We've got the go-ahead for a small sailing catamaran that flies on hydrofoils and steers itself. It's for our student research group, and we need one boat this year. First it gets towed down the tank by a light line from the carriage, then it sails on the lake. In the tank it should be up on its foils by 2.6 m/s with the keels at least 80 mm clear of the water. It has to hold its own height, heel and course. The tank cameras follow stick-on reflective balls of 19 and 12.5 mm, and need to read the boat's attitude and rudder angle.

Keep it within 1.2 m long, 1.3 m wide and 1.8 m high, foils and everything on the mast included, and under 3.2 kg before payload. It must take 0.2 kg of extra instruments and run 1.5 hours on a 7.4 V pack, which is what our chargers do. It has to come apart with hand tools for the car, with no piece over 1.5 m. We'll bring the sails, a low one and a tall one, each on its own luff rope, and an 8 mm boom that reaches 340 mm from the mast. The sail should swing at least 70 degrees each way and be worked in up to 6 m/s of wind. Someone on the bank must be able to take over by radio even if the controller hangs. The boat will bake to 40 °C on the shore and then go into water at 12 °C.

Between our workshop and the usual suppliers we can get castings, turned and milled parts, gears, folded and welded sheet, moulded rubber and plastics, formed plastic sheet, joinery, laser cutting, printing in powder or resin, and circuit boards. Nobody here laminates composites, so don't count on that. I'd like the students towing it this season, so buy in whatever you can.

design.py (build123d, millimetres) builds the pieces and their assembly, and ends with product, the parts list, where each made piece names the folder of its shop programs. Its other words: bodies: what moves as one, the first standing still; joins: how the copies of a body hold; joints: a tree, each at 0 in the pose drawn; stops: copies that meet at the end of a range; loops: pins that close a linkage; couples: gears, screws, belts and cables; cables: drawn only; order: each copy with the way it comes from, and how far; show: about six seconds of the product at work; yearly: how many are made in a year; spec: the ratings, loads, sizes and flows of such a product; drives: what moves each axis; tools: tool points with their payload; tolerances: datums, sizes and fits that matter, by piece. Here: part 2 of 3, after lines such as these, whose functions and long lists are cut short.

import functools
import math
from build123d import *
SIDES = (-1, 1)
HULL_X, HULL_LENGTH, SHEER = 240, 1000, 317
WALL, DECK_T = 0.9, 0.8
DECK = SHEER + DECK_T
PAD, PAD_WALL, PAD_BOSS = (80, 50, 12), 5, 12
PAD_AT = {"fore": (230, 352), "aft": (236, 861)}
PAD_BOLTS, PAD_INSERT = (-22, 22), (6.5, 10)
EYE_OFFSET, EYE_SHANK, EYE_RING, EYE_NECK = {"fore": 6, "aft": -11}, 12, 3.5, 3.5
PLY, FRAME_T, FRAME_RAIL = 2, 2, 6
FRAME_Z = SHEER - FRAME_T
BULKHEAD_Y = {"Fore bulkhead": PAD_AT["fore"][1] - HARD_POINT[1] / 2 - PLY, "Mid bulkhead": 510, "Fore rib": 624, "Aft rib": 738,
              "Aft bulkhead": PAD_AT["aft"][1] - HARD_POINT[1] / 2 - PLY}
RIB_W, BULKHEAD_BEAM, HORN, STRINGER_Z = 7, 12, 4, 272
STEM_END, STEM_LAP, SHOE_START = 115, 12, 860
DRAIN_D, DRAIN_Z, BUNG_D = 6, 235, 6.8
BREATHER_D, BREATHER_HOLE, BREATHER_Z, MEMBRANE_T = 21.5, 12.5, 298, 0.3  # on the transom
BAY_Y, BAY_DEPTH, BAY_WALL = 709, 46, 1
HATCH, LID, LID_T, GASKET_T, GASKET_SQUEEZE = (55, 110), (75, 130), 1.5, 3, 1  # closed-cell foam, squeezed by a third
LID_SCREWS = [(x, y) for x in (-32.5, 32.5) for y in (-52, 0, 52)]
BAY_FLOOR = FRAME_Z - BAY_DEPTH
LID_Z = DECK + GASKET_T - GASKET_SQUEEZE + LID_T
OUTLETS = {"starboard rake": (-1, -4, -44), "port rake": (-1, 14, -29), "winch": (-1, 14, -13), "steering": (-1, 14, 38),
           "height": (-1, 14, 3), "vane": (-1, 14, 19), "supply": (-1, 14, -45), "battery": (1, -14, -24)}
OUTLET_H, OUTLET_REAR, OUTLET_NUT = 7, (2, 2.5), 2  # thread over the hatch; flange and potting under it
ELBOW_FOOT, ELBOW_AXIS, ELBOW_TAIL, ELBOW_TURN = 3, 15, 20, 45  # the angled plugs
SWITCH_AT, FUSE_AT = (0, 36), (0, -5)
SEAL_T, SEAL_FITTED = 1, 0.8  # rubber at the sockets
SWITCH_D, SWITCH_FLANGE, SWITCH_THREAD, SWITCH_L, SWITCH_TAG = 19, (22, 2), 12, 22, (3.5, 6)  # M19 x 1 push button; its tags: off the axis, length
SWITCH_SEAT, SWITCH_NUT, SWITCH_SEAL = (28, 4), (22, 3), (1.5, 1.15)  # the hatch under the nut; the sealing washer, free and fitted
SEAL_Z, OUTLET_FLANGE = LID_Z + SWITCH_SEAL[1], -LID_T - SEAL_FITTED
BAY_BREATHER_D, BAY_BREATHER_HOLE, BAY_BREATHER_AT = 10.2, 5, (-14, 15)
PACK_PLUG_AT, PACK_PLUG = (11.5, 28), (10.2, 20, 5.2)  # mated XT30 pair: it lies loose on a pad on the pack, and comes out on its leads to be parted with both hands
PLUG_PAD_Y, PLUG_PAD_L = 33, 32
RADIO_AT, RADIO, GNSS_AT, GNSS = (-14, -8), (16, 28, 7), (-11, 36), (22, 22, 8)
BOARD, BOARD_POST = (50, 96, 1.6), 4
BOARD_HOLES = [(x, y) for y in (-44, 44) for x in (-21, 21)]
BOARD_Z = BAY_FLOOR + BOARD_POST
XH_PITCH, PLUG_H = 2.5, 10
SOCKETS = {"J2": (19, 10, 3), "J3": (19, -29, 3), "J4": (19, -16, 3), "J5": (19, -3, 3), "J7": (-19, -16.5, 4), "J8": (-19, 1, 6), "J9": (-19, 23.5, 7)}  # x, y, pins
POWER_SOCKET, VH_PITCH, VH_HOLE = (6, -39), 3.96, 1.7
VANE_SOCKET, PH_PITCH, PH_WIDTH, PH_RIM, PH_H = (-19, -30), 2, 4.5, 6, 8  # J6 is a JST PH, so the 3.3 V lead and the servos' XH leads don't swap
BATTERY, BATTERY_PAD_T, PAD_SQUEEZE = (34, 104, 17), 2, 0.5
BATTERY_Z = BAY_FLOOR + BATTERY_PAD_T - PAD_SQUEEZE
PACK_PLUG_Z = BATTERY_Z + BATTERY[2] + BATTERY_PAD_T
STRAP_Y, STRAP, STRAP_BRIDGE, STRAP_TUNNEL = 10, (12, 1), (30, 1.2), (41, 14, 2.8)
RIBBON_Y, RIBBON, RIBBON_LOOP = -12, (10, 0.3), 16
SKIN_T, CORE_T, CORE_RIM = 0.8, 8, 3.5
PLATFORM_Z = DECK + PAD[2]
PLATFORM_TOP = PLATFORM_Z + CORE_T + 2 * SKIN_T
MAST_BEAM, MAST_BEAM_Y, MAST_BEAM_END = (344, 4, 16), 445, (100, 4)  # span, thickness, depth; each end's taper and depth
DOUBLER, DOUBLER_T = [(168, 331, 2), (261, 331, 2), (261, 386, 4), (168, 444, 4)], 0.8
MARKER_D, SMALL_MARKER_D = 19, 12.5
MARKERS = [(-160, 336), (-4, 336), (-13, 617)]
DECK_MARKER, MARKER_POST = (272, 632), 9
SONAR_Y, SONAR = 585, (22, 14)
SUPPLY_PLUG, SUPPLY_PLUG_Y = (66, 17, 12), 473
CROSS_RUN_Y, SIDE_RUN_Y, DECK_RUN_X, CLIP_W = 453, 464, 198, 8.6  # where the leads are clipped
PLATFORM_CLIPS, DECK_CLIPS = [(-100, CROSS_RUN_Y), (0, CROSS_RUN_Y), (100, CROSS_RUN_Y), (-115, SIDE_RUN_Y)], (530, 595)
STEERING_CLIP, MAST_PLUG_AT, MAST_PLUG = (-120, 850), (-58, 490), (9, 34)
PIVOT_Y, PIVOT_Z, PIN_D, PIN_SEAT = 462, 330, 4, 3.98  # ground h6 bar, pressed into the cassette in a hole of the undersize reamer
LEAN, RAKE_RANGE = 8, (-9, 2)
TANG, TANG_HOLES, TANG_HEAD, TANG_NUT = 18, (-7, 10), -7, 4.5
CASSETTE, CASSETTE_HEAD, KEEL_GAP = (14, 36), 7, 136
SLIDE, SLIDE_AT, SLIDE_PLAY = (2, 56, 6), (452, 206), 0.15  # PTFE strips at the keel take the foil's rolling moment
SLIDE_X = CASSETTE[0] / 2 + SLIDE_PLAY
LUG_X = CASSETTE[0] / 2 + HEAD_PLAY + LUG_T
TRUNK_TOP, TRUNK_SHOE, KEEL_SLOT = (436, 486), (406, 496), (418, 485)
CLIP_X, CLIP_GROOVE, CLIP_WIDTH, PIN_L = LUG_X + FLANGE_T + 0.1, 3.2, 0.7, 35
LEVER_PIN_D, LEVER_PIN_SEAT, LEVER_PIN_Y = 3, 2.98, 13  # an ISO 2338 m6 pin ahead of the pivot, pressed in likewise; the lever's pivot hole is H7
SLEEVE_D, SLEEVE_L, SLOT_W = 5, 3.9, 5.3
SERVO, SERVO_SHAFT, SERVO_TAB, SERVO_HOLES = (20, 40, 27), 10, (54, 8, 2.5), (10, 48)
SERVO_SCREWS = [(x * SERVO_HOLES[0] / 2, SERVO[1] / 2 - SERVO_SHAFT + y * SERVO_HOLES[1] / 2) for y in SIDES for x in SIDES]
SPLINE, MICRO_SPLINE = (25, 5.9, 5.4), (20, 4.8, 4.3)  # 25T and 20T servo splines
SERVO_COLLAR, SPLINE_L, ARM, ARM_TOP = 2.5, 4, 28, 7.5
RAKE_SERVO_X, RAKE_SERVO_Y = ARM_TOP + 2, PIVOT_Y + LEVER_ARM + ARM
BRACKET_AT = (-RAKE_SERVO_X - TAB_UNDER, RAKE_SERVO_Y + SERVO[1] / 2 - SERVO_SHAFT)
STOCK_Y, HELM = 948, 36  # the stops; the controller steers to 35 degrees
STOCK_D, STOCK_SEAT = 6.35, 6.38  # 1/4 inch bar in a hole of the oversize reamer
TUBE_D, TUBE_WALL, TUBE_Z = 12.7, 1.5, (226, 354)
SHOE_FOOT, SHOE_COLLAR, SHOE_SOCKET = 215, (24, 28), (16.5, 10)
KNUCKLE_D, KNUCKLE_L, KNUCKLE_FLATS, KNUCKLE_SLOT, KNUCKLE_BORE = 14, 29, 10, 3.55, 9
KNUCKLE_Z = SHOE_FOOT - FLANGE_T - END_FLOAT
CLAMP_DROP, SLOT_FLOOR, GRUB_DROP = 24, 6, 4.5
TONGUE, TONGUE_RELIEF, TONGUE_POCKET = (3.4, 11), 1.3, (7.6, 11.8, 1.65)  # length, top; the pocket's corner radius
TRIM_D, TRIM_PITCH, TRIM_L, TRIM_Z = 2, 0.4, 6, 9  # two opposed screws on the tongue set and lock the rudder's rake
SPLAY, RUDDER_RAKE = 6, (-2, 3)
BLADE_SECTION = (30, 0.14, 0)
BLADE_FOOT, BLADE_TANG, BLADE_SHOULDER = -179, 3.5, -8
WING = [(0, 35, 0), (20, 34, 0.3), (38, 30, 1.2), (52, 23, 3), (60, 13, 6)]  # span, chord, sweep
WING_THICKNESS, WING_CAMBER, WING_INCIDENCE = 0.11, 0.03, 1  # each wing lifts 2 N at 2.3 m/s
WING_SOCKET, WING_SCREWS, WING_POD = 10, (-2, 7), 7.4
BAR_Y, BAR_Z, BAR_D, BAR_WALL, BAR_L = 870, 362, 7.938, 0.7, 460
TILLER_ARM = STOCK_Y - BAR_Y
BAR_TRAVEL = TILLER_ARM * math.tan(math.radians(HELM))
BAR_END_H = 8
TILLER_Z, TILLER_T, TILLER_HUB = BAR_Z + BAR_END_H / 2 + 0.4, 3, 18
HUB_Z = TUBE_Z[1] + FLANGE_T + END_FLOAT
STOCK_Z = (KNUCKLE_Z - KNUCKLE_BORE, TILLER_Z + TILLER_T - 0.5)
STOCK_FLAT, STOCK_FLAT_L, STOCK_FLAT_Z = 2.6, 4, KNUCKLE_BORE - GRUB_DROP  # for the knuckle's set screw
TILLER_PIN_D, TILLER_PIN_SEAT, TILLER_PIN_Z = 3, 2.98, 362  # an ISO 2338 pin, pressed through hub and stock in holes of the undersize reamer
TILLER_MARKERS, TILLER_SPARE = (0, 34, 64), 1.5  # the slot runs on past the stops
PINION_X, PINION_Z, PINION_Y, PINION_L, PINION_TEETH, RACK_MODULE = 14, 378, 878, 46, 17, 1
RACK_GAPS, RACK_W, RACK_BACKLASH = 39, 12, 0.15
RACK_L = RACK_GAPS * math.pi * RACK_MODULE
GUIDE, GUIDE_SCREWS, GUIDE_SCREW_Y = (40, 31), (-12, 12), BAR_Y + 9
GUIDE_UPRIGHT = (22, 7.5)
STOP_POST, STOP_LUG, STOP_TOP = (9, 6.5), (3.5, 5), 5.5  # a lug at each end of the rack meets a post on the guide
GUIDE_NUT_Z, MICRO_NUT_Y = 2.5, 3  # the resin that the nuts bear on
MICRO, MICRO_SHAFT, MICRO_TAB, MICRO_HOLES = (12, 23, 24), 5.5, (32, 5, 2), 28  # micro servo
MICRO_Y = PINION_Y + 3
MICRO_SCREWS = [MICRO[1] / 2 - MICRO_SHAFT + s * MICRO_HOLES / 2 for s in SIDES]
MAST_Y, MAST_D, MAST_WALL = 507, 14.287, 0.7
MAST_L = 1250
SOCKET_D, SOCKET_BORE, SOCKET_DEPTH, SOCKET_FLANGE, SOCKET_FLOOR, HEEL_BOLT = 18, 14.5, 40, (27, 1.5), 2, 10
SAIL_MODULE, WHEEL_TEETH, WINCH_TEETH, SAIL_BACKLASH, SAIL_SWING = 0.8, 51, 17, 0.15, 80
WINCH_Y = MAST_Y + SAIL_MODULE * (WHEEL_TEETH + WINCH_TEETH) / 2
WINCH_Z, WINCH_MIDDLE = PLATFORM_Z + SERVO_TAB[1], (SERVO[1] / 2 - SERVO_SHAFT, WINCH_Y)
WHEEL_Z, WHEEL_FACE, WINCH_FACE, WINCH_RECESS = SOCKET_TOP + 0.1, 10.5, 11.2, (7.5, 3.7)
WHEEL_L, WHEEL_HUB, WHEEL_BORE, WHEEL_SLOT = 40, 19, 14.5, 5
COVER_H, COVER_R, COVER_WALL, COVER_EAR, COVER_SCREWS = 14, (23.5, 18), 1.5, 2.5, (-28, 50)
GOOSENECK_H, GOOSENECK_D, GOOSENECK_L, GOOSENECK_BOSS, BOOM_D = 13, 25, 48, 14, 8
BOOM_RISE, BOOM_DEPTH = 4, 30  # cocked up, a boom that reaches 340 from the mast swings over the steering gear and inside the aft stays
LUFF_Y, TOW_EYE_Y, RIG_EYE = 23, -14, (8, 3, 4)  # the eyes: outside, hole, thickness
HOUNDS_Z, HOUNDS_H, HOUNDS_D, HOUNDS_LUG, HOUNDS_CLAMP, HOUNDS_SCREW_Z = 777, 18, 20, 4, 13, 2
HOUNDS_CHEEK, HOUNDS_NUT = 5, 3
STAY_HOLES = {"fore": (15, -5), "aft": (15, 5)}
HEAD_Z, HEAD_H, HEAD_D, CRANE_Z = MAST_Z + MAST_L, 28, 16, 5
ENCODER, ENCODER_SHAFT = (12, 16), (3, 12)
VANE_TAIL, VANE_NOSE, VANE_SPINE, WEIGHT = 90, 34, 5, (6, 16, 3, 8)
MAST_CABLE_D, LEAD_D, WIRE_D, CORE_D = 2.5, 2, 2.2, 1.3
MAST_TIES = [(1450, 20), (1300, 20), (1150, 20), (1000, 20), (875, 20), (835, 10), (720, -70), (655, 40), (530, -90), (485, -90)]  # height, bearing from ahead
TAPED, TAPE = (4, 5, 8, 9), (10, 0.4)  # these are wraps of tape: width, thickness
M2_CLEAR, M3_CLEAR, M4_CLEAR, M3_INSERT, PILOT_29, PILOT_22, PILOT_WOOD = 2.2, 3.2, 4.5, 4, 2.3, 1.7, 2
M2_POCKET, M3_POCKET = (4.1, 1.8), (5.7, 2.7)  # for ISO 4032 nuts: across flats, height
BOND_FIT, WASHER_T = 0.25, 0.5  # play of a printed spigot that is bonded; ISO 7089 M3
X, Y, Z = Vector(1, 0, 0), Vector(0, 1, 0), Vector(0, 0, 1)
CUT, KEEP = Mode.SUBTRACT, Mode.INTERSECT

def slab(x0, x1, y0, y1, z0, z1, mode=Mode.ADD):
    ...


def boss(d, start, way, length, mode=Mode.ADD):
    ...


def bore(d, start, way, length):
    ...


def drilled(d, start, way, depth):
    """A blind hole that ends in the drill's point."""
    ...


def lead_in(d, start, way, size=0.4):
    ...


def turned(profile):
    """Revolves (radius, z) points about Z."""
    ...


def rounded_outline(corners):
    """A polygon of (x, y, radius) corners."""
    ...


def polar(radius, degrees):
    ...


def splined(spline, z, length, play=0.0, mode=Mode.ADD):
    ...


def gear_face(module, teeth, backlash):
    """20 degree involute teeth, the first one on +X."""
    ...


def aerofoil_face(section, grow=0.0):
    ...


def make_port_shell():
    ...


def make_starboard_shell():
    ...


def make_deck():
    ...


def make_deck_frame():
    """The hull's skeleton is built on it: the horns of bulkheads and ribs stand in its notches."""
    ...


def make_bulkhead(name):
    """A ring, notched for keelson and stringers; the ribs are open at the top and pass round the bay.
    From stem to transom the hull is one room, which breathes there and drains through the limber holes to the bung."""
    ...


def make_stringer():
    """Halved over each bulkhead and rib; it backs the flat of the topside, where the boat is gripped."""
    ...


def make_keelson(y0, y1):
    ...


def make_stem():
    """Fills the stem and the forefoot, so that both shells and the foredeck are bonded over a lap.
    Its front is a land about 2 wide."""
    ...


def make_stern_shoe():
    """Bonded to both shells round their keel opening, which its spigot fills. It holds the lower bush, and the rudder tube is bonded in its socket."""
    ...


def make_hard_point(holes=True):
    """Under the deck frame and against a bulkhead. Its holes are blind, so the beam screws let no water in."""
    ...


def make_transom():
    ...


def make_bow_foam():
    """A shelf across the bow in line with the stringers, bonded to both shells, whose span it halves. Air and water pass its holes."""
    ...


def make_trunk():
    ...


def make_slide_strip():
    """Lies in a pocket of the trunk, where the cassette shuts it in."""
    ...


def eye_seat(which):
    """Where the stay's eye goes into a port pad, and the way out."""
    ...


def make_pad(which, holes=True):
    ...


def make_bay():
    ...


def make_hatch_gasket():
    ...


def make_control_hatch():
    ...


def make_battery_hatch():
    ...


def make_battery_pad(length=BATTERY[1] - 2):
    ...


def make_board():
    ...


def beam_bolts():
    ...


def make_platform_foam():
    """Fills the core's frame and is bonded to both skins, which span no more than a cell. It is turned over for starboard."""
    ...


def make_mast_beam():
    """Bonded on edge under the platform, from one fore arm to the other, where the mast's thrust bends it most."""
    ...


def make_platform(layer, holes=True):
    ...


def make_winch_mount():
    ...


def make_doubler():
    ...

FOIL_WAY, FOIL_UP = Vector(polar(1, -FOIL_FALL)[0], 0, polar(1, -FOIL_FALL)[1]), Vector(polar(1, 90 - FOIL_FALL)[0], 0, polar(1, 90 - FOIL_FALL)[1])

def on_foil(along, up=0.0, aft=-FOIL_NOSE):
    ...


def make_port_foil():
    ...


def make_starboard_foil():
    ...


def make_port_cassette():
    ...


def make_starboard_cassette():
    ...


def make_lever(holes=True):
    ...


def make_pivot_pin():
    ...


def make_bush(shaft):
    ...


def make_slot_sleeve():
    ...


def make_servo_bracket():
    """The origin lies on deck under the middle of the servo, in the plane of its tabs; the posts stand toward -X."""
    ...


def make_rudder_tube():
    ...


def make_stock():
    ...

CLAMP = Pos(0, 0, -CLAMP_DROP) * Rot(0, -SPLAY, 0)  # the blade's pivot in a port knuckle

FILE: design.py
def make_knuckle():
    with BuildPart() as knuckle:
        boss(KNUCKLE_D, (0, 0, 0), -Z, KNUCKLE_L)
        chamfer(knuckle.edges().filter_by(GeomType.CIRCLE), 0.4)
        drilled(STOCK_SEAT, (0, 0, 0), -Z, KNUCKLE_BORE + 0.5)
        lead_in(STOCK_SEAT, (0, 0, 0), -Z, 0.3)
        bore(3, (0, -KNUCKLE_D / 2, -GRUB_DROP), Y, KNUCKLE_D)  # tapped right through, for either hand
        with Locations(CLAMP):
            slab(-KNUCKLE_SLOT / 2, KNUCKLE_SLOT / 2, -10, 10, -10, SLOT_FLOOR, CUT)
            for x in (-KNUCKLE_FLATS / 2 - 5, KNUCKLE_FLATS / 2):
                slab(x, x + 5, -10, 10, -10, 4, CUT)
            bore(M3_CLEAR, -X * 10, X, 20)
            bore(TRIM_D, (0, -KNUCKLE_D, TRIM_Z), Y, 2 * KNUCKLE_D)
        with BuildSketch(Plane(CLAMP)):
            RectangleRounded(KNUCKLE_SLOT, TONGUE_POCKET[0], TONGUE_POCKET[2])
        extrude(amount=TONGUE_POCKET[1], mode=CUT)
    return knuckle.part


def blade_roof(y):
    """The height of the blade's head: each slope meets the floor of the knuckle's slot at one end of the rake's range."""
    return min(SLOT_FLOOR / math.cos(a) + y * math.tan(a) for a in map(math.radians, RUDDER_RAKE))


def blade_waste():
    """What is cut from the head, as (chordwise, up); it leaves the tongue."""
    half, top, heel = TONGUE[0] / 2, TONGUE[1], TONGUE[0] / 2 + 2 * TONGUE_RELIEF
    with BuildSketch() as waste:
        with BuildLine():
            for s in SIDES:
                z, end = blade_roof(s * heel), s * BLADE_SECTION[0]
                Polyline((0, top), (s * half, top), (s * half, z))
                ThreePointArc((s * half, z), (s * (half + TONGUE_RELIEF), z - TONGUE_RELIEF), (s * heel, z))
                Polyline((s * heel, z), (end, blade_roof(end)), (end, 2 * top), (0, 2 * top))
        make_face()
    return waste.sketch


def make_blade():
    """The origin is the rake pivot."""
    with BuildPart() as blade:
        extrude(Pos(0, 0, BLADE_FOOT) * aerofoil_face(BLADE_SECTION), TONGUE[1] + 1 - BLADE_FOOT, dir=Z)
        for x in (-BLADE_TANG / 2 - 2, BLADE_TANG / 2):
            slab(x, x + 2, -15, 25, BLADE_SHOULDER, 2 * TONGUE[1], CUT)
        extrude(Plane.YZ * blade_waste(), BLADE_TANG, both=True, mode=CUT)
        bore(M3_CLEAR, -X * 5, X, 10)
        for y in WING_SCREWS:
            bore(M2_CLEAR, (-5, y, BLADE_FOOT + WING_SOCKET / 2), X, 10)
    return blade.part


def make_wing():
    """The origin is the foot of the blade."""
    with BuildPart() as wing:
        rows = [(-x, chord, aft) for x, chord, aft in WING[:0:-1]] + WING
        up = Z.rotate(Axis.X, -WING_INCIDENCE)
        loft([Plane((x, aft, -2.2), x_dir=up, z_dir=-X) * aerofoil_face((chord, WING_THICKNESS, WING_CAMBER)) for x, chord, aft in rows])
        with BuildSketch(Plane.XY.offset(-3.4)):
            with Locations((0, 6)):
                SlotOverall(BLADE_SECTION[0] + 10, WING_POD, rotation=90)
        extrude(amount=WING_SOCKET + 3.4)
        extrude(aerofoil_face(BLADE_SECTION, 0.15), WING_SOCKET, dir=Z, mode=CUT)
        for y in WING_SCREWS:
            bore(M2_CLEAR, (-5, y, WING_SOCKET / 2), X, 10)
    return wing.part


def make_tiller():
    """The origin lies on the stock's axis, in the underside of the arm. The cross pin carries the torque and the hanging rudder."""
    reach = TILLER_ARM / math.cos(math.radians(HELM)) + TILLER_SPARE
    pin, foot = TILLER_PIN_Z - TILLER_Z, HUB_Z - TILLER_Z
    with BuildPart() as tiller:
        with BuildSketch():
            Polygon((-TILLER_HUB / 2 + 0.5, 0), (-5.5, -reach), (5.5, -reach), (TILLER_HUB / 2 - 0.5, 0), align=None)
            with Locations((0, -reach)):
                Circle(5.5)
            with Locations((0, -(reach + TILLER_ARM - 1) / 2)):
                SlotCenterToCenter(reach - TILLER_ARM + 1, SLOT_W, rotation=90, mode=CUT)
        extrude(amount=TILLER_T)
        boss(TILLER_HUB, (0, 0, foot), Z, TILLER_T - foot)
        bore(STOCK_SEAT, (0, 0, foot), Z, TILLER_T - foot)
        lead_in(STOCK_SEAT, (0, 0, foot), Z)
        bore(TILLER_PIN_SEAT, (-TILLER_HUB, 0, pin), X, 2 * TILLER_HUB)
    return tiller.part


def make_tie_bar():
    with BuildPart() as bar:
        with BuildSketch(Plane.YZ):
            Circle(BAR_D / 2)
            Circle(BAR_D / 2 - BAR_WALL, mode=CUT)
        extrude(amount=BAR_L / 2, both=True)
    return bar.part


def make_bar_end():
    """The origin lies on the bar's axis under the sleeve; the spigot points to -X."""
    neck = HULL_X - BAR_L / 2
    with BuildPart() as end:
        boss(BAR_D - 2 * BAR_WALL - BOND_FIT, (-neck, 0, 0), -X, 15)
        chamfer(end.edges().sort_by(Axis.X)[0], 0.5)
        with BuildSketch():
            Circle(5)
            Rectangle(neck, 10, align=(Align.MAX, Align.CENTER))
        extrude(amount=BAR_END_H / 2, both=True)
        bore(M3_INSERT, (0, 0, BAR_END_H / 2), -Z, 6)
    return end.part


def make_rack():
    """The origin lies on the tie bar's axis."""
    pitch_z, pitch, slope = PINION_Z - BAR_Z - RACK_MODULE * PINION_TEETH / 2, math.pi * RACK_MODULE, math.tan(math.radians(20))
    gap, deep, lug = pitch / 4 + RACK_BACKLASH / 2, 1.25 * RACK_MODULE, BAR_TRAVEL + STOP_POST[0] / 2
    with BuildPart() as rack:
        slab(-RACK_L / 2, RACK_L / 2, -RACK_W / 2, RACK_W / 2, 2, pitch_z + RACK_MODULE)
        for x in (-lug - STOP_LUG[0], lug):
            slab(x, x + STOP_LUG[0], -RACK_W / 2 - STOP_LUG[1], RACK_W / 2, 2, STOP_TOP)
        bore(BAR_D + 0.15, -X * RACK_L, X, 2 * RACK_L)
        with BuildSketch(Plane.XZ):
            with Locations((0, pitch_z)), GridLocations(pitch, 0, RACK_GAPS, 1):
                Polygon((deep * slope - gap, -deep), (gap - deep * slope, -deep), (gap + deep * slope, deep), (-gap - deep * slope, deep), align=None)
        extrude(amount=RACK_W, both=True, mode=CUT)
    return rack.part


def make_steering_pinion():
    with BuildPart() as pinion:
        extrude(gear_face(RACK_MODULE, PINION_TEETH, RACK_BACKLASH), PINION_L, dir=Z)
        splined(MICRO_SPLINE, 0, 3.6, 0.06, CUT)
        bore(M2_CLEAR, (0, 0, 0), Z, PINION_L)
        bore(5, (0, 0, 7), Z, PINION_L)
    return pinion.part


def make_guide_block():
    """The origin lies on the platform, under the middle of the tie bar."""
    axis, back = BAR_Z - PLATFORM_TOP, MICRO_Y + MICRO_TAB[1] - BAR_Y
    shaft = PINION_Z - PLATFORM_TOP
    with BuildPart() as guide:
        slab(-GUIDE[0] / 2, GUIDE[0] / 2, back - GUIDE[1], back, 0, axis)
        fillet(guide.edges().filter_by(Axis.Z).group_by(Axis.Y)[0], 2)
        slab(PINION_X - GUIDE_UPRIGHT[0] / 2, PINION_X + GUIDE_UPRIGHT[0] / 2, back - GUIDE_UPRIGHT[1], back, axis - 8, shaft - MICRO_SCREWS[0] + 4)
        slab(PINION_X - MICRO[0] / 2 - 0.2, PINION_X + MICRO[0] / 2 + 0.2, back - GUIDE_UPRIGHT[1], back, shaft + MICRO_SHAFT - MICRO[1] - 0.2, shaft + MICRO_SHAFT + 0.2, CUT)
        bore(BAR_D + 0.25, (-GUIDE[0], 0, axis), X, 2 * GUIDE[0])
        slab(-GUIDE[0] / 2 + 2, GUIDE[0] / 2 - 2, back - GUIDE[1] + 2, 3.5, 0, axis - 7, CUT)
        slab(PINION_X - STOP_POST[0] / 2, PINION_X + STOP_POST[0] / 2, -RACK_W / 2 - 0.5 - STOP_POST[1], -RACK_W / 2 - 0.5, axis, axis + STOP_TOP)
        for x in GUIDE_SCREWS:  # these nuts slide in from aft
            bore(M3_CLEAR, (x, GUIDE_SCREW_Y - BAR_Y, 0), Z, 8)
            slab(x - M3_POCKET[0] / 2, x + M3_POCKET[0] / 2, GUIDE_SCREW_Y - BAR_Y - 3.3, back, GUIDE_NUT_Z, GUIDE_NUT_Z + M3_POCKET[1], CUT)
        for drop in MICRO_SCREWS:  # and these from the servo's window
            bore(M2_CLEAR, (PINION_X, back, shaft - drop), -Y, GUIDE_UPRIGHT[1])
        slab(PINION_X - M2_POCKET[0] / 2, PINION_X + M2_POCKET[0] / 2, back - MICRO_NUT_Y - M2_POCKET[1], back - MICRO_NUT_Y, shaft - MICRO_SCREWS[1] - 2.4, shaft - MICRO_SCREWS[0] + 2.4, CUT)
    return guide.part


# ================================================================ mast and sail drive

def make_mast():
    with BuildPart() as mast:
        with BuildSketch():
            Circle(MAST_D / 2)
            Circle(MAST_D / 2 - MAST_WALL, mode=CUT)
        extrude(amount=MAST_L)
        bore(M3_CLEAR, (-MAST_D, 0, HEEL_BOLT), X, 2 * MAST_D)
    return mast.part


def make_mast_socket():
    r, inner, foot = SOCKET_D / 2, SOCKET_BORE / 2, -SOCKET_DEPTH - SOCKET_FLOOR
    flange, thick = SOCKET_FLANGE[0] / 2, SOCKET_FLANGE[1]
    with BuildPart() as socket:
        turned([(inner + 0.5, 0), (inner, -0.5), (inner, -SOCKET_DEPTH), (5, -SOCKET_DEPTH), (5, foot), (r - 0.5, foot), (r, foot + 0.5), (r, -thick), (flange, -thick), (flange, 0)])
        bore(M3_CLEAR, (-SOCKET_D, 0, HEEL_BOLT - SOCKET_DEPTH), X, 2 * SOCKET_D)
    return socket.part


def make_sail_wheel():
    with BuildPart() as wheel:
        extrude(gear_face(SAIL_MODULE, WHEEL_TEETH, SAIL_BACKLASH), WHEEL_FACE, dir=Z)
        boss(WHEEL_HUB, (0, 0, 0), Z, WHEEL_L)
        bore(WHEEL_BORE, (0, 0, 0), Z, WHEEL_L)
        lead_in(WHEEL_BORE, (0, 0, WHEEL_L), -Z, 0.3)
        slab(-WHEEL_SLOT / 2, WHEEL_SLOT / 2, -WHEEL_HUB, WHEEL_HUB, WHEEL_L - GOOSENECK_H, WHEEL_L, CUT)  # takes the gooseneck's keys
        bore(3.5, (0, 0, WHEEL_L - GOOSENECK_H / 2), X, WHEEL_HUB)
    return wheel.part


def make_winch_pinion():
    with BuildPart() as pinion:
        extrude(gear_face(SAIL_MODULE, WINCH_TEETH, SAIL_BACKLASH), WINCH_FACE, dir=Z)
        splined(SPLINE, 0, WINCH_FACE, 0.04, CUT)
        bore(WINCH_RECESS[0], (0, 0, WINCH_FACE), -Z, WINCH_RECESS[1])
    return pinion.part


def cover_outline(inset):
    front, back, apart = COVER_R[0] - inset, COVER_R[1] - inset, WINCH_Y - MAST_Y
    angle = math.degrees(math.asin((front - back) / apart))
    (a, b), (c, d) = polar(front, angle), polar(back, angle)
    with BuildSketch() as outline:
        with BuildLine():
            ThreePointArc((-a, b), (0, -front), (a, b))
            Line((a, b), (c, apart + d))
            ThreePointArc((c, apart + d), (0, apart + back), (-c, apart + d))
            Line((-c, apart + d), (-a, b))
        make_face()
    return outline.sketch


def make_step_cover():
    with BuildPart() as cover:
        extrude(cover_outline(0), COVER_H, dir=Z)
        fillet(cover.edges().group_by(Axis.Z)[-1], 1)
        with BuildSketch():
            with Locations((0, sum(COVER_SCREWS) / 2)):
                SlotCenterToCenter(COVER_SCREWS[1] - COVER_SCREWS[0], 9, rotation=90)
            with Locations(*[(0, y) for y in COVER_SCREWS]):
                Circle(M3_CLEAR / 2, mode=CUT)
        extrude(amount=COVER_EAR)
        extrude(cover_outline(COVER_WALL), COVER_H - COVER_WALL, dir=Z, mode=CUT)
        boss(WHEEL_HUB + 6, (0, 0, COVER_H - 1), -Z, COVER_H - 1 - (WHEEL_Z + WHEEL_FACE + 0.3 - PLATFORM_TOP))
        bore(WHEEL_HUB + 0.5, (0, 0, 0), Z, COVER_H)
    return cover.part


def rig_eye(plane, root, centre):
    """A lug from the root out to an eye, standing on the plane."""
    with BuildSketch(plane) as lug:
        SlotCenterPoint((Vector(root) + Vector(centre)) / 2, centre, RIG_EYE[0])
        with Locations(centre):
            Circle(RIG_EYE[1] / 2, mode=CUT)
    extrude(lug.sketch, RIG_EYE[2], dir=plane.z_dir)


def make_gooseneck():
    mid, boom = GOOSENECK_H / 2, Y.rotate(Axis.X, BOOM_RISE)
    mouth = Z * mid + boom * GOOSENECK_L
    with BuildPart() as neck:
        boss(GOOSENECK_D, (0, 0, 0), Z, GOOSENECK_H)
        boss(GOOSENECK_H - 0.5, mouth, -boom, GOOSENECK_L - WHEEL_HUB / 4)
        boss(8, (0, 0, mid), -Y, GOOSENECK_BOSS)
        rig_eye(Plane.YZ.offset(-RIG_EYE[2] / 2), (LUFF_Y, mid), (LUFF_Y, GOOSENECK_H + RIG_EYE[1] + 0.5))  # tack
        with BuildSketch():
            Circle(WHEEL_HUB / 2 + 0.15)
            with GridLocations(WHEEL_BORE + 4.7, 0, 2, 1):
                Rectangle(4, WHEEL_SLOT - 0.3, mode=CUT)
        extrude(amount=GOOSENECK_H + 2, mode=CUT)
        bore(BOOM_D + 0.2, mouth, -boom, BOOM_DEPTH)  # takes an 8 mm boom
        lead_in(BOOM_D + 0.2, mouth, -boom)
        bore(M2_CLEAR, mouth - boom * 12 - X * GOOSENECK_H, X, 2 * GOOSENECK_H)
        bore(M3_CLEAR, (0, 0, mid), -Y, GOOSENECK_D)
        bore(M3_INSERT, (0, -GOOSENECK_BOSS, mid), Y, 4)
    return neck.part


def make_hounds():
    low = -HOUNDS_H / 2
    with BuildPart() as hounds:
        boss(HOUNDS_D, (0, 0, low), Z, HOUNDS_H)
        slab(-HOUNDS_CHEEK, HOUNDS_CHEEK, 0, HOUNDS_CLAMP + 5, low, -low)
        with BuildSketch(Plane.XY.offset(low)):
            RectangleRounded(2 * STAY_HOLES["fore"][0] + 8, 18, 4)
            with Locations(*[(s * x, y) for x, y in STAY_HOLES.values() for s in SIDES]):
                Circle(1.5, mode=CUT)
        extrude(amount=HOUNDS_LUG)
        rig_eye(Plane.XY.offset(low), (0, 0), (0, TOW_EYE_Y))  # tow line
        rig_eye(Plane.XY.offset(low), (HOUNDS_CHEEK, 0), (HOUNDS_CHEEK, LUFF_Y))  # head of the low sail, beside the slit
        bore(MAST_D + 0.05, (0, 0, low), Z, HOUNDS_H)
        lead_in(MAST_D + 0.05, (0, 0, low), Z)
        slab(-0.6, 0.6, 0, HOUNDS_CLAMP + 6, low, -low, CUT)
        bore(M3_CLEAR, (-6, HOUNDS_CLAMP, HOUNDS_SCREW_Z), X, 12)
        with BuildSketch(Plane((HOUNDS_NUT, HOUNDS_CLAMP, HOUNDS_SCREW_Z), x_dir=Z, z_dir=X)):  # holds the nut against the wing screw
            RegularPolygon(M3_POCKET[0] / 2, 6, major_radius=False)
        extrude(amount=HOUNDS_CHEEK - HOUNDS_NUT, mode=CUT)
    return hounds.part


def make_masthead():
    with BuildPart() as head:
        boss(MAST_D - 2 * MAST_WALL - BOND_FIT, (0, 0, 0), -Z, 15)
        chamfer(head.edges().sort_by(Axis.Z)[0], 0.5)
        boss(HEAD_D, (0, 0, 0), Z, HEAD_H)
        rig_eye(Plane.YZ.rotated((0, 0, -MAST_TIES[0][1])).offset(-RIG_EYE[2] / 2), (0, CRANE_Z), (LUFF_Y, CRANE_Z))  # crane for the tall sail's head
        bore(9, (0, 0, -1), -Z, 14)
        bore(ENCODER[0] + BOND_FIT, (0, 0, HEAD_H), -Z, ENCODER[1])
        lead_in(ENCODER[0] + BOND_FIT, (0, 0, HEAD_H), -Z)
        bore(9, (0, 0, HEAD_H), -Z, HEAD_H - 1)
        with BuildSketch(Plane.XZ):
            with Locations((0, 5.5)):
                SlotOverall(8, 4, rotation=90)
        extrude(amount=HEAD_D, mode=CUT)
    return head.part


def make_vane():
    """The origin is the top of the encoder's body."""
    top = ENCODER_SHAFT[1] + 2
    with BuildPart() as vane:
        turned([(0, 1), (HEAD_D / 2 + 1, 1), (HEAD_D / 2 + 1, -4), (HEAD_D / 2 + 2, -4), (HEAD_D / 2 + 2, 2), (3.5, 4), (3.5, top), (0, top)])
        boss(WEIGHT[2] - 0.1, (0, -VANE_NOSE, top - 4), Y, WEIGHT[3] + 1)
        boss(VANE_SPINE, (0, WEIGHT[3] + 0.1 - VANE_NOSE, top - 4), Y, VANE_NOSE - WEIGHT[3])
        with Locations(Plane((0, 0, top - 4), z_dir=Y)):
            Cone(VANE_SPINE / 2 + 0.5, 1.2, VANE_TAIL - 15, align=(Align.CENTER, Align.CENTER, Align.MIN))
        with BuildSketch(Plane.YZ):
            add(rounded_outline([(VANE_TAIL - 55, top - 7, 1), (VANE_TAIL - 8, top - 12, 3), (VANE_TAIL, top + 30, 3), (VANE_TAIL - 18, top + 30, 5)]))
        extrude(amount=0.45, both=True)
        with BuildSketch():
            Circle((ENCODER_SHAFT[0] + BOND_FIT) / 2)
            with Locations((0, 1 + BOND_FIT / 2)):
                Rectangle(4, 2, align=(Align.CENTER, Align.MIN), mode=CUT)
        extrude(amount=ENCODER_SHAFT[1], mode=CUT)
    return vane.part


def make_vane_weight():
    d, length, hole, depth = WEIGHT
    with BuildPart() as weight:
        boss(d, (0, 0, 0), -Z, length)
        chamfer(weight.edges().sort_by(Axis.Z)[-1], 0.5)
        drilled(hole, (0, 0, 0), -Z, depth + 1)
    return weight.part

# ================================================================ bought parts

def make_screw(d, length, head_d, head_h, domed=True):
    with BuildPart() as screw:
        boss(head_d, (0, 0, 0), Z, head_h)
        fillet(screw.edges().sort_by(Axis.Z)[-1], head_h * (0.7 if domed else 0.1))
        boss(d, (0, 0, 0), -Z, length)
        with BuildSketch(Plane.XY.offset(head_h)):
            RegularPolygon(d / 3, 6, major_radius=False)
        extrude(amount=-head_h / 2, mode=CUT)
    return screw.part


def make_ring(outer, inner, z0, z1):
    with BuildPart() as ring:
        boss(outer, (0, 0, z0), Z, z1 - z0)
        if inner:
            bore(inner, (0, 0, z0), Z, z1 - z0)
    return ring.part


def make_dowel(d, length):
    with BuildPart() as dowel:
        boss(d, (0, 0, 0), Z, length)
        chamfer(dowel.edges().filter_by(GeomType.CIRCLE), d / 10)
    return dowel.part


def make_nut(d, flats, height):
    with BuildPart() as nut:
        with BuildSketch():
            RegularPolygon(flats / 2, 6, major_radius=False)
            Circle(d / 2, mode=CUT)
        extrude(amount=height)
    return nut.part


def make_e_clip():
    with BuildPart() as clip:
        add(make_ring(7, CLIP_GROOVE, 0, 0.6))
        slab(0, 4, -1.35, 1.35, 0, 0.6, CUT)
    return clip.part


def make_block(size, radius=1.5):
    with BuildPart() as block:
        slab(-size[0] / 2, size[0] / 2, -size[1] / 2, size[1] / 2, 0, size[2])
        fillet(block.edges().filter_by(Axis.Z), radius)
    return block.part


def make_servo_case(size, shaft, tab, holes, hole_d, output_d):
    """The output stands on the origin along Z; the case runs toward +Y."""
    with BuildPart() as case:
        slab(-size[0] / 2, size[0] / 2, -shaft, size[1] - shaft, -size[2], 0)
        fillet(case.edges().filter_by(Axis.Z), 1.5)
        slab(-size[0] / 2 + 1, size[0] / 2 - 1, size[1] / 2 - shaft - tab[0] / 2, size[1] / 2 - shaft + tab[0] / 2, -tab[1] - tab[2], -tab[1])
        for x, y in holes:
            bore(hole_d, (x, y, -tab[1]), -Z, tab[2])
        bore(output_d + 0.1, (0, 0, 0), -Z, 6)
    return case.part


def make_servo_output(spline, collar_d, collar, length, thread):
    with BuildPart() as output:
        boss(collar_d, (0, 0, -5.95), Z, 5.95 + collar)
        splined(spline, collar, length)
        bore(thread, (0, 0, collar + length), -Z, 7)
    return output.part


def make_servo_arm():
    with BuildPart() as arm:
        boss(11, (0, 0, SERVO_COLLAR), Z, ARM_TOP - SERVO_COLLAR)
        with BuildSketch(Plane.XY.offset(ARM_TOP)):
            with Locations((0, -ARM / 2)):
                SlotCenterToCenter(ARM, 7, rotation=90)
        extrude(amount=-4)
        splined(SPLINE, SERVO_COLLAR, SPLINE_L, 0.04, CUT)
        bore(M3_CLEAR, (0, 0, 0), Z, ARM_TOP)
        bore(3, (0, -ARM, 0), Z, ARM_TOP)
    return arm.part


def make_encoder_body():
    with BuildPart() as body:
        boss(ENCODER[0], (0, 0, 0), -Z, ENCODER[1])
        bore(ENCODER_SHAFT[0] + 0.05, (0, 0, 0), -Z, 10)
        bore(6.1, (0, 0, -8), -Z, 2)
    return body.part


def make_encoder_shaft():
    with BuildPart() as shaft:
        boss(ENCODER_SHAFT[0], (0, 0, -9.95), Z, 9.95 + ENCODER_SHAFT[1])
        boss(6, (0, 0, -9.95), Z, 1.9)
        slab(-2, 2, 1, 2, 0.5, ENCODER_SHAFT[1], CUT)
    return shaft.part


def make_marker(d, post=0.0):
    with BuildPart() as marker:
        boss(0.72 * d, (0, 0, 0), Z, 1.2)
        boss(0.4 * d, (0, 0, 0), Z, post + d / 2)
        with Locations((0, 0, post + 1.5 + d / 2)):
            Sphere(d / 2)
    return marker.part


def make_eye_bolt(length):
    with BuildPart() as eye:
        with Locations(Plane((0, 0, EYE_RING + EYE_NECK), z_dir=Y)):
            Torus(EYE_RING, 1.25)
        turned([(0, -length), (1.5, -length), (1.5, 0), (3, 0), (3, 1.2), (1, EYE_NECK), (0, EYE_NECK)])
    return eye.part


def make_wing_screw():
    with BuildPart() as screw:
        boss(3, (0, 0, 0), -Z, 16)
        boss(6.5, (0, 0, 0), Z, 6)
        with BuildSketch(Plane.XZ):
            add(rounded_outline([(-2.5, 2, 0.5), (2.5, 2, 0.5), (7.5, 7, 2), (6, 10.5, 2), (-6, 10.5, 2), (-7.5, 7, 2)]))
        extrude(amount=1, both=True)
    return screw.part


def make_cable_clip(height):
    """Stuck on at z = 0; the leads pass along Y, and are laid in under its sprung tongue."""
    with BuildPart() as clip:
        slab(-CLIP_W / 2 - 0.8, CLIP_W / 2 + 0.8, -4, 4, 0, height + 1.6)
        slab(-CLIP_W / 2, CLIP_W / 2, -4, 4, 0.8, height + 0.8, CUT)
        slab(CLIP_W / 2 - 1, CLIP_W / 2, -4, 4, 0.8, height + 1.6, CUT)
    return clip.part


def make_outlet():
    """M8 panel socket, put in from behind; the origin lies in the top of the hatch."""
    with BuildPart() as outlet:
        boss(8, (0, 0, OUTLET_H), -Z, OUTLET_H - OUTLET_FLANGE + sum(OUTLET_REAR))
        with BuildSketch(Plane.XY.offset(OUTLET_FLANGE)):
            RegularPolygon(5.5, 6, major_radius=False)
        extrude(amount=-OUTLET_REAR[0])
    return outlet.part


def make_elbow():
    """Angled M8 plug with its coupling ring; the lead leaves toward +Y."""
    with BuildPart() as plug:
        boss(9, (0, 0, ELBOW_FOOT), Z, ELBOW_AXIS + 5 - ELBOW_FOOT)
        fillet(plug.edges().sort_by(Axis.Z)[-1], 1.5)
        boss(10.5, (0, 0, ELBOW_FOOT), Z, 7)
        boss(7, (0, 0, ELBOW_AXIS), Y, ELBOW_TAIL)
        bore(8, (0, 0, 0), Z, OUTLET_H)
    return plug.part


def make_mast_plug():
    """A mated in-line pair along Z."""
    r, half = MAST_PLUG[0] / 2, MAST_PLUG[1] / 2
    with BuildPart() as plug:
        turned([(0, -half), (r - 2, -half), (r - 0.7, 7 - half), (r - 0.7, -4), (r, -4), (r, 4), (r - 0.7, 4), (r - 0.7, half - 7), (r - 2, half), (0, half)])
    return plug.part


def make_band(size, bottom, loop=0.0):
    """Webbing round the battery, from bottom under its underside; the origin lies under the battery."""
    (width, thick), half = size, BATTERY[0] / 2
    with BuildPart() as band:
        slab(-half - thick, half + thick, -width / 2, width / 2, bottom - thick, BATTERY[2] + thick)
        if loop:
            centre = Vector(0, -width / 2, BATTERY[2] + loop / 2 + thick / 2)
            boss(loop, centre, Y, width)
            bore(loop - 2 * thick, centre, Y, width)
        slab(-half, half, -width / 2, width / 2, bottom, BATTERY[2], CUT)
    return band.part


def make_switch():
    """Latching push button; the origin lies under its flange."""
    with BuildPart() as switch:
        boss(SWITCH_FLANGE[0], (0, 0, 0), Z, SWITCH_FLANGE[1])
        chamfer(switch.edges().sort_by(Axis.Z)[-1], 1)
        bore(SWITCH_D - 5, (0, 0, SWITCH_FLANGE[1]), -Z, 1)  # the button, latched in
        boss(SWITCH_D, (0, 0, 0), -Z, SWITCH_THREAD)
        boss(SWITCH_D - 2, (0, 0, 0), -Z, SWITCH_L)
        with Locations((0, 0, -SWITCH_L)), GridLocations(2 * SWITCH_TAG[0], 0, 2, 1):
            Box(0.8, 4.8, SWITCH_TAG[1], align=(Align.CENTER, Align.CENTER, Align.MAX))
    return switch.part


def make_supply_plug():
    """A mated in-line pair along X, with its latch on top."""
    length, wide, high = SUPPLY_PLUG
    with BuildPart() as plug:
        with BuildSketch(Plane.YZ):
            with Locations((0, high / 2)):
                RectangleRounded(wide, high, 4)
        extrude(amount=length / 4, both=True)
        with BuildSketch(Plane.YZ):
            with Locations((0, high / 2)):
                RectangleRounded(wide - 2, high - 4, 3)
        extrude(amount=length / 2, both=True)
        slab(-length / 8, length / 4, -3, 3, high, high + 3)
    return plug.part


def make_plug(pins, pitch=XH_PITCH, width=5.8, rim=7, height=PLUG_H):
    """A board socket with its keyed plug in it; the pins lie along Y."""
    length = (pins + 1) * pitch
    with BuildPart() as plug:
        slab(-width / 2, width / 2, -length / 2, length / 2, 0, rim)
        slab(1 - width / 2, width / 2 - 1, 0.8 - length / 2, length / 2 - 0.8, rim, height)
    return plug.part


def make_drain_plug():
    with BuildPart() as plug:
        boss(BUNG_D, (0, 0, 0), -Z, 5)
        chamfer(plug.edges().sort_by(Axis.Z)[0], 0.8)
        boss(DRAIN_D + 4, (0, 0, 0), Z, 2)
    return plug.part


CABLE_R = (MAST_D + MAST_CABLE_D) / 2 + 0.15


def make_cable_tie():
    """Round the mast and the cable, which lies toward -Y."""
    with BuildPart() as tie:
        with BuildSketch():
            Circle(MAST_D / 2 + 0.7)
            with Locations((0, -CABLE_R)):
                Circle(MAST_CABLE_D / 2 + 1)
            with Locations((0, MAST_D / 2 + 1.5)):
                Rectangle(3.5, 3)
            Circle(MAST_D / 2, mode=CUT)
            with Locations((0, -CABLE_R)):
                Circle(MAST_CABLE_D / 2 + 0.3, mode=CUT)
        extrude(amount=1.25, both=True)
    return tie.part


def make_mast_tape():
    """Wound over the mast and the cable, which lies toward -Y."""
    with BuildPart() as tape:
        for grow, mode in ((TAPE[1], Mode.ADD), (0, CUT)):
            big, small = MAST_D / 2 + grow, MAST_CABLE_D / 2 + 0.3 + grow
            angle = -math.degrees(math.asin((big - small) / CABLE_R))
            (a, b), (c, d) = polar(big, angle), polar(small, angle)
            with BuildSketch():
                with BuildLine():
                    ThreePointArc((a, b), (0, big), (-a, b))
                    Line((-a, b), (-c, d - CABLE_R))
                    ThreePointArc((-c, d - CABLE_R), (0, -CABLE_R - small), (c, d - CABLE_R))
                    Line((c, d - CABLE_R), (a, b))
                make_face()
            extrude(amount=TAPE[0] / 2, both=True, mode=mode)
    return tape.part


# ================================================================ places

def facing(at, way, x_way=None):
    return Location(Plane(at, x_dir=x_way, z_dir=way))


def hull(s):
    return Pos(s * HULL_X, 0, 0)


def turned_over(s, z):
    """A flat piece that lies about height z, as it is for port or turned over for starboard."""
    return Pos(0, 0, z) * Rot(0, 90 - 90 * s, 0) * Pos(0, 0, -z)


def bay(s, x=0.0, y=0.0, z=0.0):
    return Pos(s * HULL_X + x, BAY_Y + y, z)


def outlet(name):
    return bay(*OUTLETS[name], LID_Z)


def elbow(name):
    """The plugs point inboard and toward their lead."""
    s = OUTLETS[name][0]
    return outlet(name) * Rot(0, 0, s * (ELBOW_TURN if name == "steering" else 180 - ELBOW_TURN))


def pad(s, which):
    return Pos(s * PAD_AT[which][0], PAD_AT[which][1], DECK + PAD[2] / 2) * Rot(0, 90 - 90 * s, 0)


def eye(s, which):
    return pad(s, which) * facing(*eye_seat(which), Z.cross(eye_seat(which)[1]))


def pivot(s, x=0.0, y=0.0):
    """A place on the level line through a foil's pivot, facing outboard."""
    return facing((s * (HULL_X + x), PIVOT_Y + y, PIVOT_Z), s * X, -s * Z)


def cassette(s):
    return Pos(s * HULL_X, PIVOT_Y, PIVOT_Z) * Rot(-LEAN, 0, 0)


def handed(s, v):
    return Vector(s * v.X, v.Y, v.Z)


def tang(s, along, up, way):
    return cassette(s) * facing(handed(s, on_foil(along, up)), handed(s, FOIL_UP) * way, Y)


def rake_servo(s):
    return pivot(s, -RAKE_SERVO_X, RAKE_SERVO_Y - PIVOT_Y)


def stock(s, z):
    return Pos(s * HULL_X, STOCK_Y, z)


def blade(s):
    return stock(s, KNUCKLE_Z - CLAMP_DROP) * Rot(0, -s * SPLAY, 0)


def trim(s, e):
    return blade(s) * facing((0, e * (TONGUE[0] / 2 + TRIM_L), TRIM_Z), e * Y)


def mast(z, bearing=0.0):
    return Pos(0, MAST_Y, z) * Rot(0, 0, bearing)


FLIP = Rot(180, 0, 0)
WINCH = Pos(0, WINCH_Y, WINCH_Z) * Rot(0, 0, -90)
STEERING_SERVO = facing((PINION_X, MICRO_Y, PINION_Z), -Y, -X)
STEERING_SHAFT = facing((PINION_X, MICRO_Y, PINION_Z), -Y, -Z)
VANE = mast(HEAD_Z + HEAD_H)
SLEEVES = [*(rake_servo(s) * Pos(0, -ARM, ARM_TOP) for s in SIDES), *(Pos(s * HULL_X, BAR_Y, BAR_Z + BAR_END_H / 2) for s in SIDES)]
SERVO_LEADS, SENSOR_LEADS, SUPPLY_LEADS = ("starboard rake", "port rake", "winch", "steering"), ("height", "vane"), ("supply", "battery")
EYE_SEATS = [eye(s, which) * Pos(0, 0, -PAD_WALL) * FLIP for which in PAD_AT for s in SIDES]
WINCH_SEAT = WINCH * Pos(0, 0, SERVO_COLLAR + WINCH_FACE - WINCH_RECESS[1])
BOLT_PLACES = [Pos(x, y, PLATFORM_TOP + (DOUBLER_T if y == PAD_AT["fore"][1] else 0)) for x, y in beam_bolts()]

if __name__ == "__main__":
    port_shell, starboard_shell, deck, deck_frame = make_port_shell(), make_starboard_shell(), make_deck(), make_deck_frame()
    fore_keelson, aft_keelson, bulkheads = make_keelson(STEM_END, TRUNK_SHOE[0]), make_keelson(TRUNK_SHOE[1], SHOE_START), {k: make_bulkhead(k) for k in BULKHEAD_Y}
    stem, shoe, stringer, hard_point, strip = make_stem(), make_stern_shoe(), make_stringer(), make_hard_point(), make_slide_strip()
    transom, foam, trunk, bay_tub, gasket = make_transom(), make_bow_foam(), make_trunk(), make_bay(), make_hatch_gasket()
    pads, doubler, platform_foam = {k: make_pad(k) for k in PAD_AT}, make_doubler(), make_platform_foam()
    lever, pin, pivot_bush, stock_bush, sleeve, bracket = make_lever(), make_pivot_pin(), make_bush(PIN_D), make_bush(STOCK_D), make_slot_sleeve(), make_servo_bracket()
    tube, rudder_stock, knuckle, rudder_blade, wing, tiller, bar_end = make_rudder_tube(), make_stock(), make_knuckle(), make_blade(), make_wing(), make_tiller(), make_bar_end()
    servo, servo_output, arm = make_servo_case(SERVO, SERVO_SHAFT, SERVO_TAB, SERVO_SCREWS, M3_CLEAR, 8), make_servo_output(SPLINE, 8, SERVO_COLLAR, SPLINE_L, 3), make_servo_arm()
    button = functools.cache(lambda length: make_screw(3, length, 5.7, 1.65))
    cap = functools.cache(lambda length: make_screw(3, length, 5.5, 3, False))
    pan = functools.cache(lambda length: make_screw(2, length, 4, 1.6))
    tapping = functools.cache(lambda length: make_screw(2.9, length, 5.6, 2.4))
    small_tapping, beam_screw, grub = make_screw(2.2, 6.5, 4.2, 1.8), make_screw(4, 30, 7.6, 2.2), make_ring(3, 0, -4, 0)
    insert, wood_insert, washer, beam_washer = make_ring(4, 3, -4, 0), make_ring(PAD_INSERT[0], 4, -PAD_INSERT[1], 0), make_ring(7, M3_CLEAR, 0, WASHER_T), make_ring(9, 4.3, 0, 0.8)
    nut, lock_nut, small_nut, socket_nut, clip = make_nut(3, 5.5, 2.4), make_nut(3, 5.5, 4), make_nut(2, 4, 2.2), make_nut(8, 11, OUTLET_NUT), make_e_clip()
    marker, small_marker, tie, drain_plug = make_marker(MARKER_D), make_marker(SMALL_MARKER_D), make_cable_tie(), make_drain_plug()
    plugs, eye_bolt, deck_socket, deck_plug = {pins: make_plug(pins) for pins in (3, 4, 6, 7)}, make_eye_bolt(EYE_SHANK), make_outlet(), make_elbow()
    platform_clip, deck_clip, socket_seal = make_cable_clip(3), make_cable_clip(8), make_ring(11, 8, 0, SEAL_T)
    servo_nut, trim_screw, tiller_pin, tape = make_nut(2, 4, 1.6), make_ring(TRIM_D, 0, -TRIM_L, 0), make_dowel(TILLER_PIN_D, TILLER_HUB), make_mast_tape()
    hull_breather, bay_breather = make_ring(BREATHER_D, 0, 0, MEMBRANE_T), make_ring(BAY_BREATHER_D, 0, 0, MEMBRANE_T)
    lever_pin = make_dowel(LEVER_PIN_D, CASSETTE[0])

    assembly = Compound(children=[
        Pos(0, 0, PLATFORM_Z + SKIN_T) * make_platform("core"),  # Platform core-1
        Pos(0, 0, PLATFORM_Z + SKIN_T) * make_winch_mount(),  # Winch mount-1
        *[Pos(0, 0, PLATFORM_Z + SKIN_T + CORE_T / 2) * Rot(0, 90 - 90 * s, 0) * platform_foam for s in SIDES],  # Platform foam
        Pos(0, MAST_BEAM_Y, PLATFORM_Z) * make_mast_beam(),  # Mast beam-1
        Pos(0, 0, PLATFORM_Z) * make_platform("bottom"),  # Platform bottom skin-1
        Pos(0, 0, PLATFORM_TOP - SKIN_T) * make_platform("top"),  # Platform top skin-1
        *[Pos(0, 0, PLATFORM_TOP + DOUBLER_T / 2) * Rot(0, 90 - 90 * s, 0) * doubler for s in SIDES],  # Corner doubler
        *[place * beam_washer for place in BOLT_PLACES],  # Beam washer
        *[place * Pos(0, 0, 0.8) * beam_screw for place in BOLT_PLACES],  # Beam screw
        *[Pos(x, y, SHEER) * wood_insert for x, y in beam_bolts()],  # Pad insert
        *[Pos(s * x, y, FRAME_Z) * hard_point for x, y in PAD_AT.values() for s in SIDES],  # Hard point
        *[hull(s) * port_shell for s in SIDES],  # Port shell
        *[hull(s) * starboard_shell for s in SIDES],  # Starboard shell
        *[hull(s) * turned_over(s, SHEER + DECK_T / 2) * deck for s in SIDES],  # Deck
        *[hull(s) * turned_over(s, SHEER - FRAME_T / 2) * deck_frame for s in SIDES],  # Deck frame
        *[hull(s) * stem for s in SIDES],  # Stem
        *[hull(s) * fore_keelson for s in SIDES],  # Fore keelson
        *[hull(s) * aft_keelson for s in SIDES],  # Aft keelson
        *[hull(s) * shoe for s in SIDES],  # Stern shoe
        *[hull(s) * bulkheads["Fore bulkhead"] for s in SIDES],  # Fore bulkhead
        *[hull(s) * bulkheads["Mid bulkhead"] for s in SIDES],  # Mid bulkhead
        *[hull(s) * bulkheads["Fore rib"] for s in SIDES],  # Fore rib
        *[hull(s) * bulkheads["Aft rib"] for s in SIDES],  # Aft rib
        *[hull(s) * bulkheads["Aft bulkhead"] for s in SIDES],  # Aft bulkhead
        *[hull(s) * turned_over(e, STRINGER_Z) * stringer for s in SIDES for e in SIDES],  # Stringer
        *[hull(s) * transom for s in SIDES],  # Transom
        *[facing((s * HULL_X, HULL_LENGTH, DRAIN_Z), Y) * drain_plug for s in SIDES],  # Drain plug
        *[facing((s * HULL_X, HULL_LENGTH, BREATHER_Z), Y) * hull_breather for s in SIDES],  # Hull breather
        *[hull(s) * foam for s in SIDES],  # Bow foam
        *[hull(s) * trunk for s in SIDES],  # Foil trunk
        *[hull(s) * Pos(e * (SLIDE_X + SLIDE[0] / 2), *SLIDE_AT) * strip for s in SIDES for e in SIDES],  # Slide strip
        *[pad(s, "fore") * pads["fore"] for s in SIDES],  # Fore pad
        *[pad(s, "aft") * pads["aft"] for s in SIDES],  # Aft pad
        *[eye(s, which) * eye_bolt for which in PAD_AT for s in SIDES],  # Eye bolt
        *[place * washer for place in EYE_SEATS],  # Eye washer
        *[place * Pos(0, 0, WASHER_T) * lock_nut for place in EYE_SEATS],  # Eye nut
        *[Pos(x, y, PLATFORM_Z) * FLIP * Rot(0, 0, 90) * platform_clip for x, y in PLATFORM_CLIPS],  # Platform clip
        *[Pos(s * DECK_RUN_X, y, DECK) * deck_clip for s in SIDES for y in DECK_CLIPS],  # Deck clip
        Pos(*STEERING_CLIP, PLATFORM_TOP) * platform_clip,  # Steering clip-1
        *[bay(s, z=BAY_FLOOR) * bay_tub for s in SIDES],  # Bay
        *[bay(s, x, y, FRAME_Z) * insert for s in SIDES for x, y in LID_SCREWS],  # Hatch insert
        *[bay(s, x, y, LID_Z) * button(10) for s in SIDES for x, y in LID_SCREWS],  # Hatch screw
        *[bay(s, z=DECK) * gasket for s in SIDES],  # Hatch gasket
        bay(-1, z=LID_Z) * make_control_hatch(),  # Control hatch-1
        bay(1, z=LID_Z) * make_battery_hatch(),  # Battery hatch-1
        *[bay(s, *BAY_BREATHER_AT, LID_Z) * bay_breather for s in SIDES],  # Bay breather
        *[outlet(name) * deck_socket for name in SERVO_LEADS],  # Servo socket
        *[outlet(name) * deck_socket for name in SENSOR_LEADS],  # Sensor socket
        *[outlet(name) * deck_socket for name in SUPPLY_LEADS],  # Supply feed-through
        *[outlet(name) * Pos(0, 0, OUTLET_FLANGE) * socket_seal for name in OUTLETS],  # Socket seal
        *[outlet(name) * socket_nut for name in OUTLETS],  # Socket nut
        *[elbow(name) * deck_plug for name in SERVO_LEADS[:-1]],  # Servo plug
        elbow("steering") * deck_plug,  # Steering plug-1
        *[elbow(name) * deck_plug for name in SENSOR_LEADS],  # Sensor plug
        Pos(0, SUPPLY_PLUG_Y, PLATFORM_Z) * FLIP * make_supply_plug(),  # Supply plug-1
        facing((*MAST_PLUG_AT, PLATFORM_TOP + MAST_PLUG[0] / 2), X) * make_mast_plug(),  # Mast plug-1
        bay(-1, z=BOARD_Z) * make_board(),  # Controller board-1
        *[bay(-1, x, y, BOARD_Z + BOARD[2]) * small_tapping for x, y in BOARD_HOLES],  # Bay screw
        bay(-1, *POWER_SOCKET, BOARD_Z + BOARD[2]) * Rot(0, 0, 90) * make_plug(2, VH_PITCH, 8),  # Power plug-1
        *[bay(-1, x, y, BOARD_Z + BOARD[2]) * plugs[3] for x, y, pins in SOCKETS.values() if pins == 3],  # Three-pin plug
        bay(-1, *VANE_SOCKET, BOARD_Z + BOARD[2]) * make_plug(3, PH_PITCH, PH_WIDTH, PH_RIM, PH_H),  # Vane plug-1
        bay(-1, *SOCKETS["J7"][:2], BOARD_Z + BOARD[2]) * plugs[4],  # Four-pin plug-1
        bay(-1, *SOCKETS["J8"][:2], BOARD_Z + BOARD[2]) * plugs[6],  # Six-pin plug-1
        bay(-1, *SOCKETS["J9"][:2], BOARD_Z + BOARD[2]) * plugs[7],  # Radio plug-1
        bay(-1, *RADIO_AT, LID_Z - LID_T) * FLIP * make_block(RADIO),  # Radio receiver-1
        bay(-1, *GNSS_AT, LID_Z - LID_T) * FLIP * make_block(GNSS),  # Satellite receiver-1
        bay(1, z=BAY_FLOOR) * make_battery_pad(),  # Battery pad-1
        bay(1, z=BATTERY_Z) * make_block(BATTERY, 3),  # Battery-1
        bay(1, 0, STRAP_Y, BATTERY_Z) * make_band(STRAP, BAY_FLOOR - STRAP_BRIDGE[1] - BATTERY_Z),  # Battery strap-1
        bay(1, 0, RIBBON_Y, BATTERY_Z) * make_band(RIBBON, 0, RIBBON_LOOP),  # Battery ribbon-1
        bay(1, *SWITCH_AT, LID_Z) * make_ring(SWITCH_FLANGE[0], SWITCH_D, 0, SWITCH_SEAL[0]),  # Switch seal-1
        bay(1, *SWITCH_AT, SEAL_Z) * make_switch(),  # Main switch-1
        bay(1, *SWITCH_AT, LID_Z - SWITCH_SEAT[1]) * FLIP * make_nut(SWITCH_D, *SWITCH_NUT),  # Switch nut-1
        bay(1, *FUSE_AT, LID_Z - LID_T) * FLIP * make_block((12, 26, 10)),  # Fuse-1
        bay(1, 0, PLUG_PAD_Y, BATTERY_Z + BATTERY[2]) * make_battery_pad(PLUG_PAD_L),  # Plug pad-1
        bay(1, *PACK_PLUG_AT, PACK_PLUG_Z) * make_block(PACK_PLUG),  # Battery plug-1
        Pos(0, SONAR_Y, PLATFORM_Z) * make_ring(SONAR[0], 0, -SONAR[1], 0),  # Height sensor-1
        *[Pos(x, y, PLATFORM_TOP) * marker for x, y in MARKERS],  # Marker
        Pos(*DECK_MARKER, DECK) * make_marker(MARKER_D, MARKER_POST),  # Deck marker-1
        cassette(-1) * make_starboard_cassette(),  # Starboard cassette-1
        cassette(1) * make_port_cassette(),  # Port cassette-1
        cassette(-1) * make_starboard_foil(),  # Starboard foil-1
        cassette(1) * make_port_foil(),  # Port foil-1
        *[tang(s, along, TANG_HEAD, -1) * cap(16) for s in SIDES for along in TANG_HOLES],  # Tang screw
        *[tang(s, along, TANG_NUT, 1) * lock_nut for s in SIDES for along in TANG_HOLES],  # Tang nut
        *[Pos(s * HULL_X, PIVOT_Y, PIVOT_Z) * lever for s in SIDES],  # Rake lever
        *[pivot(s, -CASSETTE[0] / 2, -LEVER_PIN_Y) * lever_pin for s in SIDES],  # Lever pin
        *[pivot(s) * pin for s in SIDES],  # Pivot pin
        *[facing((s * HULL_X + e * (CLIP_X + 0.05), PIVOT_Y, PIVOT_Z), e * X, -Z) * clip for s in SIDES for e in SIDES],  # Pin clip
        *[facing((s * HULL_X + e * LUG_X, PIVOT_Y, PIVOT_Z), e * X) * pivot_bush for s in SIDES for e in SIDES],  # Pivot bush
        *[Pos(s * (HULL_X + BRACKET_AT[0]), BRACKET_AT[1], DECK) * Rot(0, 0, 90 - 90 * s) * bracket for s in SIDES],  # Servo bracket
        *[rake_servo(s) * servo for s in SIDES],  # Rake servo
        *[rake_servo(s) * servo_output for s in SIDES],  # Rake servo output
        *[rake_servo(s) * arm for s in SIDES],  # Servo arm
        *[rake_servo(s) * Pos(0, 0, ARM_TOP) * button(6) for s in SIDES],  # Arm screw
        *[rake_servo(s) * Pos(x, y, -SERVO_TAB[1]) * tapping(9.5) for s in SIDES for x, y in SERVO_SCREWS],  # Rake servo screw
        *[place * sleeve for place in SLEEVES],  # Slot sleeve
        *[place * Pos(0, 0, SLEEVE_L) * washer for place in SLEEVES],  # Sleeve washer
        *[place * Pos(0, 0, SLEEVE_L + WASHER_T) * button(8) for place in SLEEVES],  # Sleeve screw
        *[stock(s, TUBE_Z[0]) * tube for s in SIDES],  # Rudder tube
        *[place * stock_bush for s in SIDES for place in (stock(s, SHOE_FOOT) * FLIP, stock(s, TUBE_Z[1]))],  # Stock bush
        *[stock(s, STOCK_Z[0]) * rudder_stock for s in SIDES],  # Rudder stock
        *[stock(s, KNUCKLE_Z) * Rot(0, 0, 90 - 90 * s) * knuckle for s in SIDES],  # Knuckle
        *[stock(s, KNUCKLE_Z - GRUB_DROP) * facing(Y * (STOCK_FLAT + 4), Y) * grub for s in SIDES],  # Knuckle set screw
        *[blade(s) * rudder_blade for s in SIDES],  # Rudder blade
        *[blade(s) * facing(X * s * KNUCKLE_FLATS / 2, s * X) * button(16) for s in SIDES],  # Clamp screw
        *[blade(s) * facing(X * -s * KNUCKLE_FLATS / 2, -s * X, Y) * lock_nut for s in SIDES],  # Clamp nut
        *[trim(s, e) * trim_screw for s in SIDES for e in SIDES],  # Trim screw
        *[blade(s) * Pos(0, 0, BLADE_FOOT) * wing for s in SIDES],  # Rudder wing
        *[blade(s) * facing((WING_POD / 2, y, BLADE_FOOT + WING_SOCKET / 2), X) * pan(10) for s in SIDES for y in WING_SCREWS],  # Wing screw
        *[blade(s) * facing((-WING_POD / 2, y, BLADE_FOOT + WING_SOCKET / 2), -X, Y) * small_nut for s in SIDES for y in WING_SCREWS],  # Wing nut
        *[stock(s, TILLER_Z) * tiller for s in SIDES],  # Tiller
        *[stock(s, TILLER_PIN_Z) * facing(-X * TILLER_HUB / 2, X) * tiller_pin for s in SIDES],  # Tiller pin
